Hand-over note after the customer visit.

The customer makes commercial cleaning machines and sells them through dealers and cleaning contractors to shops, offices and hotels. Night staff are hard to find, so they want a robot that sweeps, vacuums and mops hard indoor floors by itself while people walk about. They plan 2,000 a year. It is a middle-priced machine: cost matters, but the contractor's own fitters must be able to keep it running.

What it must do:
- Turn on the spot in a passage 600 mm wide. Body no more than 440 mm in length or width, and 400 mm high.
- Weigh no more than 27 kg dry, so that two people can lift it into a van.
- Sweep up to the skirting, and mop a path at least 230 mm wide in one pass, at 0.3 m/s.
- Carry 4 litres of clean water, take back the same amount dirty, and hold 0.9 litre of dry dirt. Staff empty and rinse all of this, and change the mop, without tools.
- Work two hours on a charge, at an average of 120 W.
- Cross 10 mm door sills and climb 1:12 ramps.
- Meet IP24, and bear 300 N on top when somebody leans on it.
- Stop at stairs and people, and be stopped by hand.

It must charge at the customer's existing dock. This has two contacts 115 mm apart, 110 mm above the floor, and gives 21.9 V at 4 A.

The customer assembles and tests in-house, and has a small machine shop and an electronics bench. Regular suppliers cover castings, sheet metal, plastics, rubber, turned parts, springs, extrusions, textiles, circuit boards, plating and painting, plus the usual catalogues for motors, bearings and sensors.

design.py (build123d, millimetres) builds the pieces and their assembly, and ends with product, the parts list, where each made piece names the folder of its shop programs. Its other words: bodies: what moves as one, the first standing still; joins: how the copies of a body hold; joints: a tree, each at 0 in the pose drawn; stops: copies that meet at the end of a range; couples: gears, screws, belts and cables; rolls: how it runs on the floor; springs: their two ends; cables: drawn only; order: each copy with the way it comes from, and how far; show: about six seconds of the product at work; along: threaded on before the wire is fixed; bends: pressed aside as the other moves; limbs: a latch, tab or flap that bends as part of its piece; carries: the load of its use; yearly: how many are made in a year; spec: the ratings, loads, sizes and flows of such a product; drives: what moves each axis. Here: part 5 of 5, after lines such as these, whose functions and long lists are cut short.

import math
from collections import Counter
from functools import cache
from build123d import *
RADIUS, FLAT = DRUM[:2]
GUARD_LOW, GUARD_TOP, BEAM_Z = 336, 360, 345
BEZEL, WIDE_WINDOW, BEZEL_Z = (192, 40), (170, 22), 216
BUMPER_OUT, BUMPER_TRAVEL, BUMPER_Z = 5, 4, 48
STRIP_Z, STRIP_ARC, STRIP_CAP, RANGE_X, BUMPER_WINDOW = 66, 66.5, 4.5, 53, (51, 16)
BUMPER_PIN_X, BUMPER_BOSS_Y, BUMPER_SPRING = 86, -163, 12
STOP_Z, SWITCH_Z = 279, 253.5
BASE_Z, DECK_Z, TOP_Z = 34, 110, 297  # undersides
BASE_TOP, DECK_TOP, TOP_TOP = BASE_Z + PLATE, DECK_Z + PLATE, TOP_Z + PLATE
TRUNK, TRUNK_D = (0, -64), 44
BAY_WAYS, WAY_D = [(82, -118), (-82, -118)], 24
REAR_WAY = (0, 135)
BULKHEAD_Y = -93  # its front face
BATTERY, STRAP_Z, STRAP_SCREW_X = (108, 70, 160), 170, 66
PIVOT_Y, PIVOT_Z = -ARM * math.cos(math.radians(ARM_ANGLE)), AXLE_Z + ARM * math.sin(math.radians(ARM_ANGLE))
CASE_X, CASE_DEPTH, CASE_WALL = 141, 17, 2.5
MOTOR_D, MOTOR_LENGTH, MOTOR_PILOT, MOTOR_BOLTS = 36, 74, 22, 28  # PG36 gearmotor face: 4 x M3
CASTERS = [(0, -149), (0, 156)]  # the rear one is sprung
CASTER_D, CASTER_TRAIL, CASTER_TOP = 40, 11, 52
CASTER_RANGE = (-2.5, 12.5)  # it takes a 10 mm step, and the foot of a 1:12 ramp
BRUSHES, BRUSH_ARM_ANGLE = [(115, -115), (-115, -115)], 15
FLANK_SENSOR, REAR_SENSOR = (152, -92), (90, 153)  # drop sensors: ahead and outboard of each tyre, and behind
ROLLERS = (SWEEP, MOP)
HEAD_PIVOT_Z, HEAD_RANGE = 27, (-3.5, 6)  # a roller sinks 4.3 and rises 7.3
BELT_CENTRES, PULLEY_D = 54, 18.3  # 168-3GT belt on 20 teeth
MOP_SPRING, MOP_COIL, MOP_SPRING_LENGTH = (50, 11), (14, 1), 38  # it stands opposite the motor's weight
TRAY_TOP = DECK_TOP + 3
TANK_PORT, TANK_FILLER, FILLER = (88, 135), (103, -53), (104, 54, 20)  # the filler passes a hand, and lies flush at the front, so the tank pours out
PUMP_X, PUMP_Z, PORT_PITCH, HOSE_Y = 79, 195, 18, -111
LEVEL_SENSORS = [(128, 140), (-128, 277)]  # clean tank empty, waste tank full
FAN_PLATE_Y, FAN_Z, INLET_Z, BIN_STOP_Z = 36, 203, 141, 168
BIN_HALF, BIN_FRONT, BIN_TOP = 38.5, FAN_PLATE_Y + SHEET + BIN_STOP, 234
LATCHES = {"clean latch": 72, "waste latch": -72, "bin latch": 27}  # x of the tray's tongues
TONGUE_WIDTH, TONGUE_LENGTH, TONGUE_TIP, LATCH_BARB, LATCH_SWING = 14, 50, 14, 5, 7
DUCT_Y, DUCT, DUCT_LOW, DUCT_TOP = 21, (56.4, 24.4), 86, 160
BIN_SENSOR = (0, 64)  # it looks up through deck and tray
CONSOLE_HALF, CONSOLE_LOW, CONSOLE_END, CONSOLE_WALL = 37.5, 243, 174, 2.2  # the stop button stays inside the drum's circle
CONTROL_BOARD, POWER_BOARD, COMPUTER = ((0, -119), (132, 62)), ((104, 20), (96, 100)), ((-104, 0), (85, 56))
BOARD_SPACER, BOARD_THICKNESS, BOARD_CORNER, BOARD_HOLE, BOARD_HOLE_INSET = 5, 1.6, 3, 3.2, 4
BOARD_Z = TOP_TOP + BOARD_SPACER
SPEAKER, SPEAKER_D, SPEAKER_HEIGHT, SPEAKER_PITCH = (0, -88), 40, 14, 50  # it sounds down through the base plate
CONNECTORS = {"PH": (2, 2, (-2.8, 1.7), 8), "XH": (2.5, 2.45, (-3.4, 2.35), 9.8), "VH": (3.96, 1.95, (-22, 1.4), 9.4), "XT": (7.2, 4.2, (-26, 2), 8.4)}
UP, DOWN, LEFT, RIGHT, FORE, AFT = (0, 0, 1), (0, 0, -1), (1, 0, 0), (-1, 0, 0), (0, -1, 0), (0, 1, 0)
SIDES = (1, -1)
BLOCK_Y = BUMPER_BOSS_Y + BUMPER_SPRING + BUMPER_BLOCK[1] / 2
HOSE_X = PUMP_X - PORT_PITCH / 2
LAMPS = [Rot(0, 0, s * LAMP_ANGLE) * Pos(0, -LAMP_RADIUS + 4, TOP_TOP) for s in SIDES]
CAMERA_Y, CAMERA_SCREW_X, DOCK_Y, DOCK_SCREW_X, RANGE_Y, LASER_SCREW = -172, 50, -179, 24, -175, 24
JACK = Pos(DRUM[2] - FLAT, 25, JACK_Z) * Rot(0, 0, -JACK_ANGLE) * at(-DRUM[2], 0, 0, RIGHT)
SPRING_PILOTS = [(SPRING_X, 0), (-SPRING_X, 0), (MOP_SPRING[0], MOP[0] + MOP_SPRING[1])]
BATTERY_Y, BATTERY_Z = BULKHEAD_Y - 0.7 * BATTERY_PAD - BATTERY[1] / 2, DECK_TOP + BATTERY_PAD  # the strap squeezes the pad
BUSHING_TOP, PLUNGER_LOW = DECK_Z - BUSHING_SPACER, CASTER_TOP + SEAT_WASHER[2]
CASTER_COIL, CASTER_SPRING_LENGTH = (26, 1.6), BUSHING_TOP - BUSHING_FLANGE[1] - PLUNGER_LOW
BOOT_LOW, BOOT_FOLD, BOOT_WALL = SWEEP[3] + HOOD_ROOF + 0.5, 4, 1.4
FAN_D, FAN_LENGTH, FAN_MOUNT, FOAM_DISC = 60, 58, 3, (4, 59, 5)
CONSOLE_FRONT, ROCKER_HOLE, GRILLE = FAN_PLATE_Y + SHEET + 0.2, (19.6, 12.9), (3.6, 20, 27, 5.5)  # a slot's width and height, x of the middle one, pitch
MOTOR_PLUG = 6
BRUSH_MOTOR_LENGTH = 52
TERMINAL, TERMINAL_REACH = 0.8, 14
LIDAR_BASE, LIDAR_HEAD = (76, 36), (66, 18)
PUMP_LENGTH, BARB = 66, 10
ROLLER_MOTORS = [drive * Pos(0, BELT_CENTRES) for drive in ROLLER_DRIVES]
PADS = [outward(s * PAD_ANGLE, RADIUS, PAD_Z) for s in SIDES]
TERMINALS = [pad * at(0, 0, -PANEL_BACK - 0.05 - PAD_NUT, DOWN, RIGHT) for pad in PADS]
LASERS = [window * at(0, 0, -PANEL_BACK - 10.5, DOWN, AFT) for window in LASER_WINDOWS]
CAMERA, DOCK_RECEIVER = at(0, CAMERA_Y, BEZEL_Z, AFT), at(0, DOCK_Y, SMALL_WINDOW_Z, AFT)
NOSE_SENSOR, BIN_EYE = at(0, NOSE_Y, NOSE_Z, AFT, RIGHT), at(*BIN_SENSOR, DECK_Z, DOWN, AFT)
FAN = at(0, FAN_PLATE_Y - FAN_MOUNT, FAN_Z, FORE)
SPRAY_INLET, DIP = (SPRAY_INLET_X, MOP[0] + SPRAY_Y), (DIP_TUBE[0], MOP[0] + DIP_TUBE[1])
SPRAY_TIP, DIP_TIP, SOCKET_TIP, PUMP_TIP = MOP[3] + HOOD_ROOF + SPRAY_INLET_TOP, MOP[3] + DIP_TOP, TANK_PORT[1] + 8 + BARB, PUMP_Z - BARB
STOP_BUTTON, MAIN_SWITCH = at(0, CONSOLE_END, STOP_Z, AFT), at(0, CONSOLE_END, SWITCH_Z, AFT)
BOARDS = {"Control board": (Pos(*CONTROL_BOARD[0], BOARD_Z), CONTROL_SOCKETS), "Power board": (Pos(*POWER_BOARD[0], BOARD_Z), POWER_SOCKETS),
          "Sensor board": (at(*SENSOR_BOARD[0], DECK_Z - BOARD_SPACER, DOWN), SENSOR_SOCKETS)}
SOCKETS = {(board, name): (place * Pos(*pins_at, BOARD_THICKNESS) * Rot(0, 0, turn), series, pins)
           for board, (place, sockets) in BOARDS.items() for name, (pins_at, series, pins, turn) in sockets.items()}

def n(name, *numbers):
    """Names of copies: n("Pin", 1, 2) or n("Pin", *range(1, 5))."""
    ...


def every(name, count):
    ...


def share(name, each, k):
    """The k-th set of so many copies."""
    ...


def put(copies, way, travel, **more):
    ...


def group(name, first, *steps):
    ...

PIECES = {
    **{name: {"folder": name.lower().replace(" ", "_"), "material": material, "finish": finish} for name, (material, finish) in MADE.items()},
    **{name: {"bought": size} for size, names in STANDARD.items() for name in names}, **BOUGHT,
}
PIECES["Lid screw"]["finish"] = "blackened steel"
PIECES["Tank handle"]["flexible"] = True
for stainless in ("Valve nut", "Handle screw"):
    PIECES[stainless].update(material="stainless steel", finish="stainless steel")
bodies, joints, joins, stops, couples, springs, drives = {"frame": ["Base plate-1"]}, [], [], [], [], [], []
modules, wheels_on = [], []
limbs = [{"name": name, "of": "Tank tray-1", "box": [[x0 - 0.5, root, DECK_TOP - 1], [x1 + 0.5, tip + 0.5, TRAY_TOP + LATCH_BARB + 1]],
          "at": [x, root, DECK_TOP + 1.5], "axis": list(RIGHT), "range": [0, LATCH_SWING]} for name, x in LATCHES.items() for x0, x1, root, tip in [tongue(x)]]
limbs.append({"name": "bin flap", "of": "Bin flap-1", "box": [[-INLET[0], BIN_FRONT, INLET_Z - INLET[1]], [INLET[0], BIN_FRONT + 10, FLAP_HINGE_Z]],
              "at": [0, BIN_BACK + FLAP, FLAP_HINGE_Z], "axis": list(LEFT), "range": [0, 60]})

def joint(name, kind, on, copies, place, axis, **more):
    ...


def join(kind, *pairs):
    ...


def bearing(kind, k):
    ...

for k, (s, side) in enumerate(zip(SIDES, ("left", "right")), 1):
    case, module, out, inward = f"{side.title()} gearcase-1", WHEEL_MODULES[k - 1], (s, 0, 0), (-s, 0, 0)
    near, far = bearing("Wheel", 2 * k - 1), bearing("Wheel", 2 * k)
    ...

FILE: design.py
joint("rear plunger", "slide", "frame", ["Caster plunger-1", "Caster spring-1", "Caster stem-2", "Seat washer-1", "Keeper washer-1", "Keeper screw-1"], (*CASTERS[1], BUSHING_TOP), UP, range=list(CASTER_RANGE))
stops += [{"joint": "rear plunger", "at": end, "between": [washer, "Caster bushing-1"]} for end, washer in zip(CASTER_RANGE, ("Keeper washer-1", "Seat washer-1"))]
springs.append({"copy": "Caster spring-1", "from": ["frame", [*CASTERS[1], PLUNGER_LOW + CASTER_SPRING_LENGTH]], "to": ["rear plunger", [*CASTERS[1], PLUNGER_LOW]]})
for k, (end, carrier) in enumerate((("front", "frame"), ("rear", "rear plunger")), 1):
    x, y = CASTERS[k - 1]
    joint(f"{end} swivel", "hinge", carrier, [f"Caster fork-{k}"], (x, y, CASTER_TOP), UP)
    joint(f"{end} caster", "hinge", f"{end} swivel", [f"Caster wheels-{k}"], (x, y - CASTER_TRAIL, CASTER_D / 2), LEFT)

for k, (kind, (y, half, _, z, reach, _)) in enumerate(zip(("sweep", "mop"), ROLLERS), 1):
    name, head = kind.title(), f"{kind} head"
    inner, outer, idle = (bearing("Roller", 3 * k - j) for j in (2, 1, 0))
    low, high = share("Pulley", 2, k)
    if kind == "sweep":
        strips, fittings, tray = every("Bristle strip", 3), [put("Sweep lip-1", DOWN, 15), put("Front lip-1", DOWN, 15)], []
    else:
        strips, fittings = [], [put("Spray bar-1", UP, 15), put("Dip tube-1", UP, 55), put("Strainer-1", DOWN, 10), put(every("Mop tray insert", 2), DOWN, 8)]
        tray = ["Mop tray-1", "Tray screen-1", "Scraper-1", *every("Mop tray screw", 2), *n("Hose clip", 7, 8)]
    # Each head floats on its trunnions, and the floor carries it
    joint(head, "hinge", "frame", [f"{name} hood-1", f"{name} motor-1", inner[0], outer[0], idle[1], *[copy for step in fittings for copy in step["put"]], *tray,
                                   *[f"{piece}-{k}" for piece in ("Drive plate", "Belt cover", "Belt", "Idle pin", "Idle bracket", "Idle pin screw", "Hood insert", "Thumb screw")],
                                   *[copy for piece in ("Drive screw", "Drive nut", "Roller motor screw") for copy in share(piece, 2, k)]],
          (0, y + reach, HEAD_PIVOT_Z), LEFT if reach < 0 else RIGHT, range=list(HEAD_RANGE), holds_by="load")
    stops += [{"joint": head, "at": end, "between": [f"{name} hood-1", "Base plate-1"]} for end in HEAD_RANGE]
    joint(f"{kind} roller", "hinge", head, [f"{name} tube-1", f"{name} sleeve-1", f"Drive plug-{k}", f"Idle plug-{k}", f"Stub shaft-{k}", low, inner[1], outer[1], idle[0], *strips], (0, y, z), LEFT)
    joint(f"{kind} motor", "hinge", head, [f"{name} motor shaft-1", high], (-half, y, z + BELT_CENTRES), LEFT)
    couples.append({"follows": f"{kind} motor", "drive": f"{kind} roller", "between": [high, low], "belt": f"Belt-{k}"})
    drives.append({"joint": f"{kind} roller", "by": [f"{name} motor-1", f"{name} motor shaft-1"], **({"rated": 0.15, "peak": 0.35, "speed": 6000} if kind == "sweep" else {"rated": 0.5, "peak": 1.2, "speed": 1800})})
    join("press", (inner[0], f"Drive plate-{k}"), (outer[0], f"Drive plate-{k}"), (inner[1], f"Stub shaft-{k}"), (outer[1], f"Stub shaft-{k}"),
         (idle[0], f"Idle plug-{k}"), (idle[1], f"Idle pin-{k}"), (f"Hood insert-{k}", f"{name} hood-1"))
    join("glue", (low, f"Stub shaft-{k}"), (high, f"{name} motor shaft-1"))  # retaining compound; the flats carry the torque
    join("glue", *[(copy, f"{name} tube-1") for copy in (f"{name} sleeve-1", f"Drive plug-{k}", f"Idle plug-{k}")], *[(strip, "Sweep sleeve-1") for strip in strips])
    modules += [
        # A bearing goes on its pin or shaft first, with the anvil under its inner ring; a sleeve on the outer ring then presses both into their seat
        group(f"{kind} pin", f"Idle pin-{k}", put(idle, RIGHT, 10)),
        group(f"{kind} shaft", f"Stub shaft-{k}", put(inner, RIGHT, 30)),
        group(f"{kind} idle end", f"Idle plug-{k}", put(f"@{kind} pin", LEFT, 10)),
        group(f"{kind} roller", f"{name} tube-1", put(f"{name} sleeve-1", LEFT, 2 * half + 5), put(f"Drive plug-{k}", RIGHT, 15), put(f"@{kind} idle end", LEFT, 15),
              *([put(strips, LEFT, 2 * half + 5)] if strips else [])),
        group(f"{kind} drive", f"Drive plate-{k}", put(f"@{kind} shaft", LEFT, 30), put(outer, RIGHT, 20), put([f"{name} motor-1", f"{name} motor shaft-1"], LEFT, 35),
              put(share("Roller motor screw", 2, k), RIGHT, 25), put([low, high], RIGHT, 15), {"put": [f"Belt-{k}"], "in_place": "wound"}),  # over the flanges, with the motor slid down
        group(head, f"{name} hood-1", put(f"Hood insert-{k}", DOWN, 8), *fittings, put(f"@{kind} roller", DOWN, 50), put(f"@{kind} drive", RIGHT, 95), put(f"Belt cover-{k}", RIGHT, 25),
              put(share("Drive nut", 2, k), UP, 50), put(share("Drive screw", 2, k), RIGHT, 30), put(f"Idle bracket-{k}", LEFT, 25), put(f"Idle pin screw-{k}", LEFT, 28), put(f"Thumb screw-{k}", DOWN, 20),
              put(f"Head block-{2 * k - 1}", LEFT, 15), put(f"Head block-{2 * k}", RIGHT, 15), *([put("Mop spring-1", UP, 10)] if tray else [])),
    ]
springs.append({"copy": "Mop spring-1", "from": ["frame", [*SPRING_PILOTS[2], DECK_Z]], "to": ["mop head", [*SPRING_PILOTS[2], DECK_Z - MOP_SPRING_LENGTH]]})

on_board, counted = {board: [] for board in BOARDS}, Counter()
for (board, _), (_, series, pins) in SOCKETS.items():
    counted[series, pins] += 1
    on_board[board].append(f"{series}{pins} connector-{counted[series, pins]}")
for board, copies in on_board.items():
    join("solder", *[(copy, f"{board}-1") for copy in copies])
    modules.append(group(board.lower(), f"{board}-1", put(copies, Plane(BOARDS[board][0]).z_dir, 12)))

joint("bumper", "slide", "frame", ["Bumper-1", "Bumper strip-1", *every("Bumper window", 2), *every("Range sensor", 2), "Nose sensor-1", *every("Range sensor screw", 6),
                                   *every("Bumper insert", 2), *every("Bumper pin", 2)],
      (0, BLOCK_Y, BUMPER_Z), AFT, range=[0, BUMPER_TRAVEL])
joint("lidar", "hinge", "frame", ["Lidar head-1"], (0, 0, BEAM_Z), UP)
joint("fan", "hinge", "frame", ["Fan impeller-1"], FAN.position, AFT)
joint("bin", "slide", "frame", ["Dust bin-1", "Bin lid-1", "Bin gasket-1", "Bin seal-1", "Bin flap-1", "Filter-1"], (0, BIN_FRONT, TRAY_TOP), AFT,
      range=[0, 170], comes_out=True, holds_by=["Dust bin-1", "Tank tray-1"], after={"bin latch": LATCH_SWING})
stops += [{"joint": "bumper", "at": 0, "between": ["Bumper pin-1", "Bumper block-1"]}, {"joint": "bumper", "at": BUMPER_TRAVEL, "between": ["Bumper-1", "Bumper block-1"]},
          {"joint": "bin", "at": 0, "between": ["Bin lid-1", "Fan plate-1"]}]
drives += [{"joint": "lidar", "by": ["Lidar-1", "Lidar head-1"], "rated": 0.005, "peak": 0.015, "speed": 3600},
           {"joint": "fan", "by": ["Fan-1", "Fan impeller-1"], "rated": 0.02, "peak": 0.03, "speed": 144000}]
join("weld", ("Front panel-1", "Shell-1"), ("Spray bar-1", "Mop hood-1"))  # ultrasonic
join("glue", ("Small window-1", "Front panel-1"), ("Wide window-1", "Bezel-1"), ("Bezel-1", "Shell-1"), ("Bumper strip-1", "Bumper-1"), ("Sweep lip-1", "Sweep hood-1"),
     ("Front lip-1", "Sweep hood-1"), ("Duct boot-1", "Duct-1"), ("Dip tube-1", "Mop hood-1"), ("Bin gasket-1", "Bin lid-1"), ("Bin flap-1", "Bin lid-1"), ("Lidar seal-1", "Lid-1"),
     ("Battery pad-1", "Bulkhead-1"), ("Battery mat-1", "Main deck-1"))
join("press", ("Strainer-1", "Dip tube-1"), ("Muffler foam-1", "Muffler-1"), ("Bin seal-1", "Bin lid-1"), ("Bin seal-1", "Dust bin-1"), ("Filter-1", "Bin lid-1"), *[(copy, "Mop hood-1") for copy in every("Mop tray insert", 2)],
     *[(copy, "Band-1") for copy in every("Lid insert", 8)], *[(copy, "Lid-1") for copy in every("Lid plug", 4)])
join("snap", ("Main switch-1", "Console-1"))
join("rests", ("Tray screen-1", "Mop tray-1"))
join("clamp", *zip(every("Hose clip", 8), ["Tank socket-1", "Pump-1", "Pump-1", "Tank socket-2", "Pump-2", "Pump-2", "Spray bar-1", "Dip tube-1"]))


def toward(places, k):
    """The way that the k-th of these places looks."""
    return Plane(places[k - 1]).z_dir


order = [
    *modules,
    group("mop tray", "Mop tray-1", put("Tray screen-1", UP, 12), put("Scraper-1", UP, 10)),
    group("plunger", "Caster plunger-1", put("Keeper washer-1", UP, 10), put("Keeper screw-1", UP, 15)),
    group("deck", "Main deck-1", put(["Trunk grommet-1", *every("Hose grommet", 2)], UP, 10), put(every("Spring pilot screw", 3), DOWN, 12),
          put(["Bin sensor-1", *share("Spacer", 4, 4), *every("Bushing spacer", 4)], DOWN, 12), put(["@sensor board", "Caster bushing-1"], DOWN, 15),
          put(every("Bin sensor screw", 2) + share("Board screw", 4, 4) + every("Bushing screw", 4), DOWN, 50), put("@plunger", UP, 65),
          put("@left drive", DOWN, 20), put("@right drive", DOWN, 20), put(every("Pivot screw", 4), UP, 15), put("Guide plate-1", LEFT, 30), put("Guide plate-2", RIGHT, 30),
          put(every("Lower post", 8) + ["Caster pillar-1"], DOWN, 100), put(every("Deck screw", 9), UP, 18),
          *[step for k, (side, out) in enumerate((("left", LEFT), ("right", RIGHT)), 1) for step in (
              put(share("Guide screw", 4, k), out, 22), put([f"Wall sensor-{k}", f"Lift sensor-{k}"], out, 25),
              put(share("Wall sensor screw", 2, k) + share("Lift sensor screw", 2, k), out, 25), put(f"@{side} side", out, 30))],
          put(share("Upper post screw", 4, 1), DOWN, 18)),
    group("fan", "Muffler-1", put("Muffler foam-1", AFT, 85), put("Fan mount-2", AFT, 70), put(["Fan-1", "Fan impeller-1"], AFT, 70), put("Fan mount-1", AFT, 18),
          put("Fan plate-1", AFT, 20), put(every("Muffler screw", 4), FORE, 85)),
    group("console", "Console-1", put("Stop button-1", AFT, 38), put("Stop button nut-1", FORE, 35), put("Main switch-1", AFT, 22)),
    group("top", "Top deck-1", put(["Trunk grommet-2", *every("Small grommet", 3)], UP, 10), put("@console", DOWN, 10), put(every("Console screw", 3), DOWN, 65)),
    group("bin", "Bin lid-1", put("Bin gasket-1", FORE, 8), put("Bin flap-1", AFT, 15), put("Bin seal-1", AFT, 15), put("Filter-1", AFT, 18), put("Dust bin-1", AFT, 18)),
    group("panel", "Front panel-1", put("Small window-1", AFT, 12), put("Laser window-1", toward(LASERS, 1), 8), put("Laser window-2", toward(LASERS, 2), 8)),
    group("camera", "Bezel-1", put("Wide window-1", AFT, 30), put("Depth camera-1", AFT, 25), put(every("Camera screw", 2), AFT, 15)),
    group("shell", "Shell-1", put("@panel", AFT, 25), put("@camera", FORE, 40),
          *[step for k, side in enumerate(("left", "right"), 1) for step in (put(f"@{side} pad", toward(PADS, k), 18), *[put(copy, -toward(PADS, k), 15) for copy in (f"Pad nut-{k}", f"Ring terminal-{k}", f"Pad washer-{k}", f"Pad nut-{k + 2}")],
                                                                             put(f"Line laser-{k}", toward(LASERS, k), 15), put(share("Panel sensor screw", 2, k + 1), toward(LASERS, k), 15))],
          put("Dock receiver-1", AFT, 15), put(share("Panel sensor screw", 2, 1), AFT, 15)),
    group("bumper", "Bumper-1", put("Bumper strip-1", FORE, 120), put(every("Bumper insert", 2), AFT, 12), put(every("Bumper window", 2), AFT, 20), put([*every("Range sensor", 2), "Nose sensor-1"], AFT, 25),
          put(every("Range sensor screw", 6), AFT, 15), put(every("Bumper spring", 2), AFT, 20), put(every("Bumper block", 2), AFT, 20), put(every("Bumper pin", 2), AFT, 45),
          put(every("Bumper switch", 2), AFT, 20), put(every("Switch screw", 4), UP, 20)),
    group("skirt", "Rear skirt-1", put("Charge jack-1", toward([JACK], 1), 18)),
    group("band", "Band-1", put(every("Lid insert", 8), UP, 8), put(["Left lamp lens-1", "Right lamp lens-1"], DOWN, 35)),
    group("lid", "Lid-1", put("Lidar guard-1", UP, 10), put(every("Guard screw", 4), DOWN, 20), put("Lidar seal-1", DOWN, 10), put(every("Lid plug", 4), UP, 10)),

    {"put": ["Base plate-1"]},
    put(["Brush motor-1", "Brush motor shaft-1"], UP, 20), put(["Brush motor-2", "Brush motor shaft-2"], UP, 20), put(every("Brush motor screw", 4), DOWN, 15),
    put(["Speaker-1", *every("Drop sensor", 4)], UP, 10), put(every("Drop sensor screw", 8) + every("Speaker screw", 2), UP, 20),
    put("@deck", UP, 110), put(every("Base screw", 8), DOWN, 40), *wheels_on, put("Caster spring-1", DOWN, 60), put("Seat washer-1", DOWN, 30),
    put([f"Caster {part}-1" for part in ("stem", "fork", "wheels")], DOWN, 70), put([f"Caster {part}-2" for part in ("stem", "fork", "wheels")], DOWN, 70),
    put("Tank tray-1", UP, 190), put(every("Tray screw", 2), UP, 20), put("Duct-1", UP, 80), put(every("Duct screw", 2), UP, 50), put("Duct boot-1", DOWN, 70), put("@fan", UP, 60),
    put("@sweep head", DOWN, 100), put("@mop head", DOWN, 115), put(every("Hood screw", 8), DOWN, 30), put(n("Hose clip", 7, 8), UP, 10),  # the hoses go on while the frame is open
    put("Bulkhead-1", UP, 20), put(every("Bulkhead screw", 4), UP, 20),
    put(every("Tank socket", 2) + every("Pump", 2) + every("Level sensor", 2) + ["Battery pad-1"], FORE, 40), put(every("Bay screw", 12), FORE, 45),
    put(n("Hose clip", 1, 4), UP, 10), put(n("Hose clip", 2, 3, 5, 6), DOWN, 10),
    put("Battery mat-1", UP, 10), put("Battery-1", FORE, 80), put("Battery strap-1", FORE, 80), put(every("Strap screw", 2), FORE, 80),
    put("@top", UP, 70), put(share("Upper post screw", 4, 2) + every("Top deck screw", 4), UP, 18),
    put(every("Spacer", 12), UP, 10), put(["@control board", "@power board", "Computer-1", *every("Lamp", 2)], UP, 15), put(["Lidar-1", "Lidar head-1"], UP, 25),
    put(every("Board screw", 12) + every("Top unit screw", 7), UP, 60),
    put("@shell", UP, 335), put("@bumper", FORE, 135), put(every("Block screw", 4), DOWN, 40),  # the shell's leads come up in front of the top deck, and are plugged in now
    put("@skirt", AFT, 175), put(every("Skirt screw", 2), AFT, 25),
    put("@band", UP, 75), put(every("Shell screw", 4), UP, 35), put("@lid", UP, 60), put(every("Lid screw", 8), UP, 15),
    put("@mop tray", DOWN, 30), put(every("Mop tray screw", 2), DOWN, 20),
    put(every("Felt seal", 2), DOWN, 20), put("@left brush", DOWN, 30), put("@right brush", DOWN, 30), put(every("Brush screw", 2), DOWN, 30),
    put("@clean tank", AFT, 310), put("@waste tank", AFT, 310), put("@bin", AFT, 170),
]

# Supply: the 19.2 V battery (15 Ah) feeds the power board through an XT60 and a 20 A fuse. Pads and jack charge it at 21.9 V, 4 A, each through its own diode and fuse.
#   Logic rail 19.2 V, 2 A: switched by the main switch; it feeds the stop circuit, the controller's battery gauge, and on power and control board 5 V, 3 A (computer and lidar; sensors, lamps and 3.3 V for the controllers).
#   Motor rail 19.2 V, 17.7 A with all peaks at once: through a 30 A relay.
#   Stop circuit 19.2 V, 0.1 A: through the stop button to that relay's coil, to an input of the controller, and to the coil of a second relay, which falls back and shorts the wheel motors to brake them.
# Wheel motors (3 A peak each): a current-limited H-bridge each on the control board; six-core cable with the Hall encoder. Fan (3.7 A): its own driver, six cores.
# Sweep and mop motors (3 A peak), brush motors (0.6 A): a current-limited bridge each, whose shunt tells the controller of a jam. Pumps (0.4 A), lamps (5 V, 0.1 A): a low-side switch each.
#   These bridges drive one way; the left brush motor has its lead soldered on the other way round, so that both brushes sweep inward, whichever socket feeds them.
# Range, drop, wall and lift sensors, bumper switches and bin sensor: a socket and an input each on the sensor board, which has a serial line to the control board. Level sensors: the control board.
# Lidar, camera, line lasers, dock receiver (four cores each) and speaker: the computer. Cable ties and the computer's own plugs are left out
HARNESS_Z, CABLE, HOSE_D = 326.3, 2.8, 8  # the hoses are silicone, 5 bore on barbs of 6


def lead(d, finish, *corners, start_on="frame", riding=1):
    """A cable or hose along corners, bent at a little over three diameters. So many of its points ride on the body where it starts."""
    corners = [Vector(corner) for corner in corners]
    ways = [(b - a).normalized() for a, b in zip(corners, corners[1:])]
    marks = [(corners[0], ways[0])]
    for corner, before, after in zip(corners[1:], ways, ways[1:]):
        leg = 3.15 * d * math.tan(math.radians(before.get_angle(after)) / 2)
        marks += [(corner - before * leg, before), (corner + after * leg, after)]
    marks.append((corners[-1], ways[-1]))
    marks = [mark for mark, following in zip(marks, marks[1:]) if (following[0] - mark[0]).dot(mark[1]) > 0.5] + marks[-1:]
    return {"d": d, "finish": finish, "through": [[start_on if k < riding else "frame", [round(v, 2) for v in point], [round(v, 4) for v in way]] for k, (point, way) in enumerate(marks)]}


def pair(d, *corners, **start):
    """A red and a black core side by side; the red one lies toward its plug's first pin."""
    corners = [Vector(corner) for corner in corners]
    aside = [Vector(1, 1, 1) * 0.4 * d] * len(corners)
    for end, inner in ((0, 1), (-1, -2)):
        way = (corners[inner] - corners[end]).normalized()
        aside[end] -= way * aside[end].dot(way)
    return [lead(d, finish, *[corner + step * s for corner, step in zip(corners, aside)], **start) for s, finish in ((-1, RED), (1, BLACK_LEAD))]


def spot(place, x, y, z):
    return tuple((place * Pos(x, y, z)).position)


def plug(board, name, aside=0, out=0):
    """Where a lead leaves its plug, or a point so far out from there."""
    place, series, _ = SOCKETS[f"{board} board", name]
    *_, (back, _), height = CONNECTORS[series]
    return spot(place, aside, 0, height + out) if series in ("PH", "XH") else spot(place, aside, back - out, height / 2)


def plugged(end, *points):
    """Over the top deck through points, and down to an upright plug."""
    return [(*point[:2], HARNESS_Z) for point in (*points, end)] + [end]


def risen(way, dx, dy, z, end):
    """From height z up through a grommet, and on to an upright plug."""
    place = (way[0] + dx, way[1] + dy)
    return [(*place, z), *plugged(end, place)]


def flat_in(name, aside, *points):
    """Low over the top deck through points, into one of the power board's flat plugs."""
    end = plug("Power", name, aside)
    return [(*point, end[2]) for point in points] + [plug("Power", name, aside, 16), end]


def from_below(name, z):
    """From height z up into a plug of the sensor board."""
    end = plug("Sensor", name)
    return [(*end[:2], z), end]


def ported(number, *points):
    """Low over the top deck through points, into one of the ports on the computer's front edge."""
    x, y = COMPUTER[0][0] + 6 - 8 * number, COMPUTER[0][1] - COMPUTER[1][1] / 2
    return [(*point, PORT_Z) for point in (*points, (x, y - 22), (x, y))]


RED, BLACK_LEAD, GREY, HOSE = "red rubber", "black rubber", "grey rubber", "#d8e4ea rubber"
MOTOR_END, BATTERY_TOP, USB_X, PORT_Z, COMPUTER_TOP = MOTOR_LENGTH + MOTOR_PLUG, BATTERY_Z + BATTERY[2], COMPUTER[0][0] + 42, BOARD_Z + 4.5, BOARD_Z + BOARD_THICKNESS
CEILING, LANE = DECK_Z - 4, 86.5  # leads pass over the floating heads' motors, and under the sensor board's plugs
cables = []

for k, (s, side) in enumerate(zip(SIDES, ("left", "right"))):
    def sided(*corners):
        return [(s * x, y, z) for x, y, z in corners]
    bay, brush, (level_x, level_z), sensor_top = BAY_WAYS[k], BRUSHES[0], LEVEL_SENSORS[k], BASE_TOP + 10
    cables += [
        lead(CABLE, BLACK_LEAD, *sided((CASE_X - MOTOR_END, PIVOT_Y, PIVOT_Z)), *risen(TRUNK, s * 13, PIVOT_Y - TRUNK[1], PIVOT_Z, plug("Control", f"{side} drive")), start_on=f"{side} arm"),
        *pair(1.4, *sided((*brush, BASE_TOP + BRUSH_MOTOR_LENGTH), (*brush, 100), (86, -97, 100), (56, -84, 100)), *risen(TRUNK, s * 8, -12, 100, plug("Control", f"{side} brush"))),
        lead(CABLE, GREY, *sided((*REAR_SENSOR, sensor_top), (*REAR_SENSOR, CEILING), (62, 120, CEILING), (62, -40, CEILING), (55, -88, LANE)), *from_below(f"{side} rear", LANE)),
        lead(CABLE, GREY, *sided((*FLANK_SENSOR, sensor_top), (*FLANK_SENSOR, 58), (128, -99.5, 60), (90, -99.5, 60)), *from_below(f"{side} flank", 60)),
        lead(CABLE, GREY, *sided((181.6, -9, 77), (182, -42, 77), (173, -66, 58), (160, -81, 55.5), (140, -96, 56), (45, -88, 60)), *from_below(f"{side} wall", 60)),
        lead(CABLE, GREY, *sided((181.6, -9, 50), (182, -40, 50), (172, -68, 50), (160, -80, 52), (140, -95, 52)), *from_below(f"{side} lift", 54)),
        lead(CABLE, GREY, *sided((RANGE_X, RANGE_Y + 1, BUMPER_Z + 7), (RANGE_X, RANGE_Y + 1, 70), (46, -150, 70)), *from_below(f"{side} range", 70), start_on="bumper"),
        lead(CABLE, GREY, *sided((BUMPER_PIN_X + 3.6, BLOCK_Y + 4, 66), (BUMPER_PIN_X + 3.6, -119, 66), (45, -117, 66)), *from_below(f"{side} bumper", 66)),
        *pair(1.4, *sided((PUMP_X, HOSE_Y - 1, PUMP_Z + PUMP_LENGTH)), *plugged(plug("Control", ("clean pump", "waste pump")[k]), (s * PUMP_X, HOSE_Y - 1))),
        lead(CABLE, GREY, (level_x, BULKHEAD_Y - 8, level_z), *[(level_x, -112, z) for z in sorted({level_z, LEVEL_SENSORS[1][1]})], *risen(bay, s * 6, 2, LEVEL_SENSORS[1][1], plug("Control", f"{side} level"))),
        lead(3.2, GREY, spot(LASERS[k], 19.5, 5.6, -2), spot(LASERS[k], 45, 5.6, -2), (s * 84, -158, 270), *ported(3 + k, (s * 84, -158), *[(0, -163), (-78, -156)][2 * k:], (-104 - 4 * k, -112))),
        *pair(1.2, spot(LAMPS[k], 0, 0, 7), *plugged(plug("Control", f"{side} lamp"), spot(LAMPS[k], 0, 0, 0))),
        lead(2.5, (RED, BLACK_LEAD)[k], spot(TERMINALS[k], 0, TERMINAL_REACH, TERMINAL / 2), spot(TERMINALS[k], 0, 35, TERMINAL / 2), (s * 68, -170, 190),
             *flat_in("pads", -s * 2, (s * 68, -170), *[(0, -157), (78, -153)][2 - 2 * k:], (102 - 2 * s, -100))),
        lead(3.2, (RED, BLACK_LEAD)[k], (42, -118 + 3 * s, BATTERY_TOP), (42, -118 + 3 * s, 288), (80 - 2 * s, -119 + 3 * s, 288), *flat_in("battery", -s * 3.6, (80 - 2 * s, -119 + 3 * s))),
        lead(HOSE_D, HOSE, *sided((TANK_PORT[0], HOSE_Y, SOCKET_TIP), (TANK_PORT[0], HOSE_Y, PUMP_TIP))),
    ]
SWEEP_PLUG, MOP_PLUG = (spot(motor, 0, 0, -MOTOR_END) for motor in ROLLER_MOTORS)
SUPPLY_CORES = [(CONNECTORS["VH"][0] * (k - 2.5), finish) for k, finish in enumerate([RED, RED, "yellow rubber", "blue rubber"] + 2 * [BLACK_LEAD])]  # motor rail twice, logic rail, stop circuit, two returns
cables += [
    lead(HOSE_D, HOSE, (*SPRAY_INLET, SPRAY_TIP), (*SPRAY_INLET, 93), (44, 40, 93), (44, -80, 76), (HOSE_X, HOSE_Y, 76), (HOSE_X, HOSE_Y, PUMP_TIP), start_on="mop head", riding=4),
    lead(HOSE_D, HOSE, (*DIP, DIP_TIP), (*DIP, 93), (DIP[0], 70, 93), (DIP[0], 5, 105.5), (DIP[0], -44, 105.5), (DIP[0], -78, 78), (-HOSE_X, HOSE_Y, 78), (-HOSE_X, HOSE_Y, PUMP_TIP),
         start_on="mop head", riding=5),
    *pair(1.8, SWEEP_PLUG, (18, *SWEEP_PLUG[1:]), *risen(TRUNK, 8, 10, SWEEP_PLUG[2], plug("Control", "sweep")), start_on="sweep head", riding=3),
    *pair(1.8, MOP_PLUG, (-38, *MOP_PLUG[1:]), (-38, 60, MOP_PLUG[2]), (-38, 10, CEILING), (-38, -42, CEILING), *risen(TRUNK, -8, 10, 100, plug("Control", "mop")), start_on="mop head", riding=5),
    lead(CABLE, BLACK_LEAD, spot(FAN, 0, 0, FAN_LENGTH), *risen(TRUNK, 0, 8, FAN_Z, plug("Control", "fan"))),
    *pair(2, spot(JACK, 0, 0, -13), spot(JACK, 0, 0, -23), (*spot(JACK, 0, 0, -23)[:2], CEILING), (-68, 42, CEILING), (-68, -44, CEILING), (-8, TRUNK[1] + 2, 100),
          (-8, TRUNK[1] + 2, 319), (100, -75, 319), *flat_in("jack", 0)),
    lead(CABLE, GREY, spot(NOSE_SENSOR, 0, 6, 2.5), spot(NOSE_SENSOR, 0, 24, 2.5), (24, -160, 74), (20, -136, 74), *from_below("nose", 74), start_on="bumper"),
    lead(CABLE, GREY, (6, BIN_SENSOR[1], CEILING), (37, BIN_SENSOR[1], CEILING), (37, -30, CEILING), (24, -60, LANE), (22, -84, LANE), *from_below("bin", LANE)),
    lead(CABLE, GREY, *from_below("control", LANE)[::-1], *risen(TRUNK, -4, -4, LANE, plug("Control", "sensors"))),
    lead(CABLE, GREY, spot(DOCK_RECEIVER, 0, -7, 2), (0, DOCK_Y + 2, 190), (-60, -165, 190), *ported(2, (-60, -165), (-100, -112))),
    lead(CABLE, BLACK_LEAD, (-30, CAMERA_Y, BEZEL_Z + 11), *ported(1, (-30, CAMERA_Y), (-72, -153), (-96, -112))),
    lead(CABLE, GREY, *plugged(plug("Control", "computer"), (-72, -72))[::-1], *ported(0)),
    *pair(1.6, spot(STOP_BUTTON, 0, 0, -32), *risen(REAR_WAY, 0, 0.5, STOP_Z, plug("Power", "stop"))),
    *pair(1.6, spot(MAIN_SWITCH, 0, 0, -17.1), *risen(REAR_WAY, 0, -4.5, SWITCH_Z, plug("Power", "switch"))),
    *[lead(2.4, finish, *[plug("Control", "supply", -aside, out) for out in (0, 10)], *[plug("Power", "control", aside, out) for out in (10, 0)]) for aside, finish in SUPPLY_CORES],
    *pair(1.8, plug("Power", "computer"), *plugged((USB_X - 20, 23, COMPUTER_TOP), plug("Power", "computer"), (40, 58), (-40, 58))),
    lead(2.5, BLACK_LEAD, (-LIDAR_BASE[0] / 2, 0, BOARD_Z + 7), (USB_X, 0, BOARD_Z + 7)),
    *pair(1.2, (0, TRUNK[1] - 13, BASE_TOP + SPEAKER_HEIGHT), *plugged((COMPUTER[0][0] - 33, 15, COMPUTER_TOP), (0, TRUNK[1] - 13))),
]


def cleaning(t):
    return {"left brush": -720 * t, "right brush": 720 * t, "sweep roller": 1440 * t, "mop roller": 540 * t, "lidar": 900 * t, "fan": 2160 * t}


product = {
    "name": "Commercial floor-cleaning robot",
    "yearly": 2000,
    "pieces": PIECES, "bodies": bodies, "joins": joins, "joints": joints, "limbs": limbs, "stops": stops, "couples": couples, "springs": springs, "drives": drives, "cables": cables, "order": order,
    "bends": [["Duct boot-1", "Sweep hood-1"]],
    "rolls": {"along": list(FORE), "wheels": [["left wheel", "Tyre-1"], ["right wheel", "Tyre-2"], ["front caster", "Caster wheels-1"], ["rear caster", "Caster wheels-2"]]},
    "carries": [{"on": ["Clean tank-1"], "newtons": 48}, {"on": ["Waste tank-1"], "newtons": 48}],
    "show": [
        {"move": cleaning(1), "light": True, "seconds": 1, "steady": True},
        {"move": {"roll": 450, **cleaning(2.5)}, "seconds": 1.5, "steady": True},
        {"move": {"bumper": BUMPER_TRAVEL, **cleaning(3)}, "seconds": 0.5, "steady": True},
        {"move": {"roll": 250, "bumper": 0, **cleaning(4)}, "seconds": 1, "steady": True},
        {"move": dict.fromkeys(LATCHES, LATCH_SWING), "seconds": 0.2},
        {"move": {"clean tank": 170, "waste tank": 170, "bin": 100}, "seconds": 1},
        {"move": {"clean tank": 0, "waste tank": 0, "bin": 0}, "seconds": 0.8},
        {"move": dict.fromkeys(LATCHES, 0), "seconds": 0.2},
    ],
    "spec": {
        "size": [2 * FLAT, None, GUARD_TOP], "grams": 24500,
        "volts": 19.2, "watts": 120, "ip": 24, "run_hours": 2,
        "flows": [{"of": "air", "bar": 0.04, "in": [0, DUCT_Y, BOOT_LOW], "out": [0, BIN_FRONT + 60, INLET_Z], "open": {"bin flap": 60}, "bore": 18},  # from the hood to the filter
                  {"of": "air", "bar": 0.005, "in": [0, FAN_PLATE_Y, FAN_Z + 10], "out": [GRILLE[2], CONSOLE_END - 4, STOP_Z], "bore": 3}],  # from the filter through the fan to the grille
    },
}
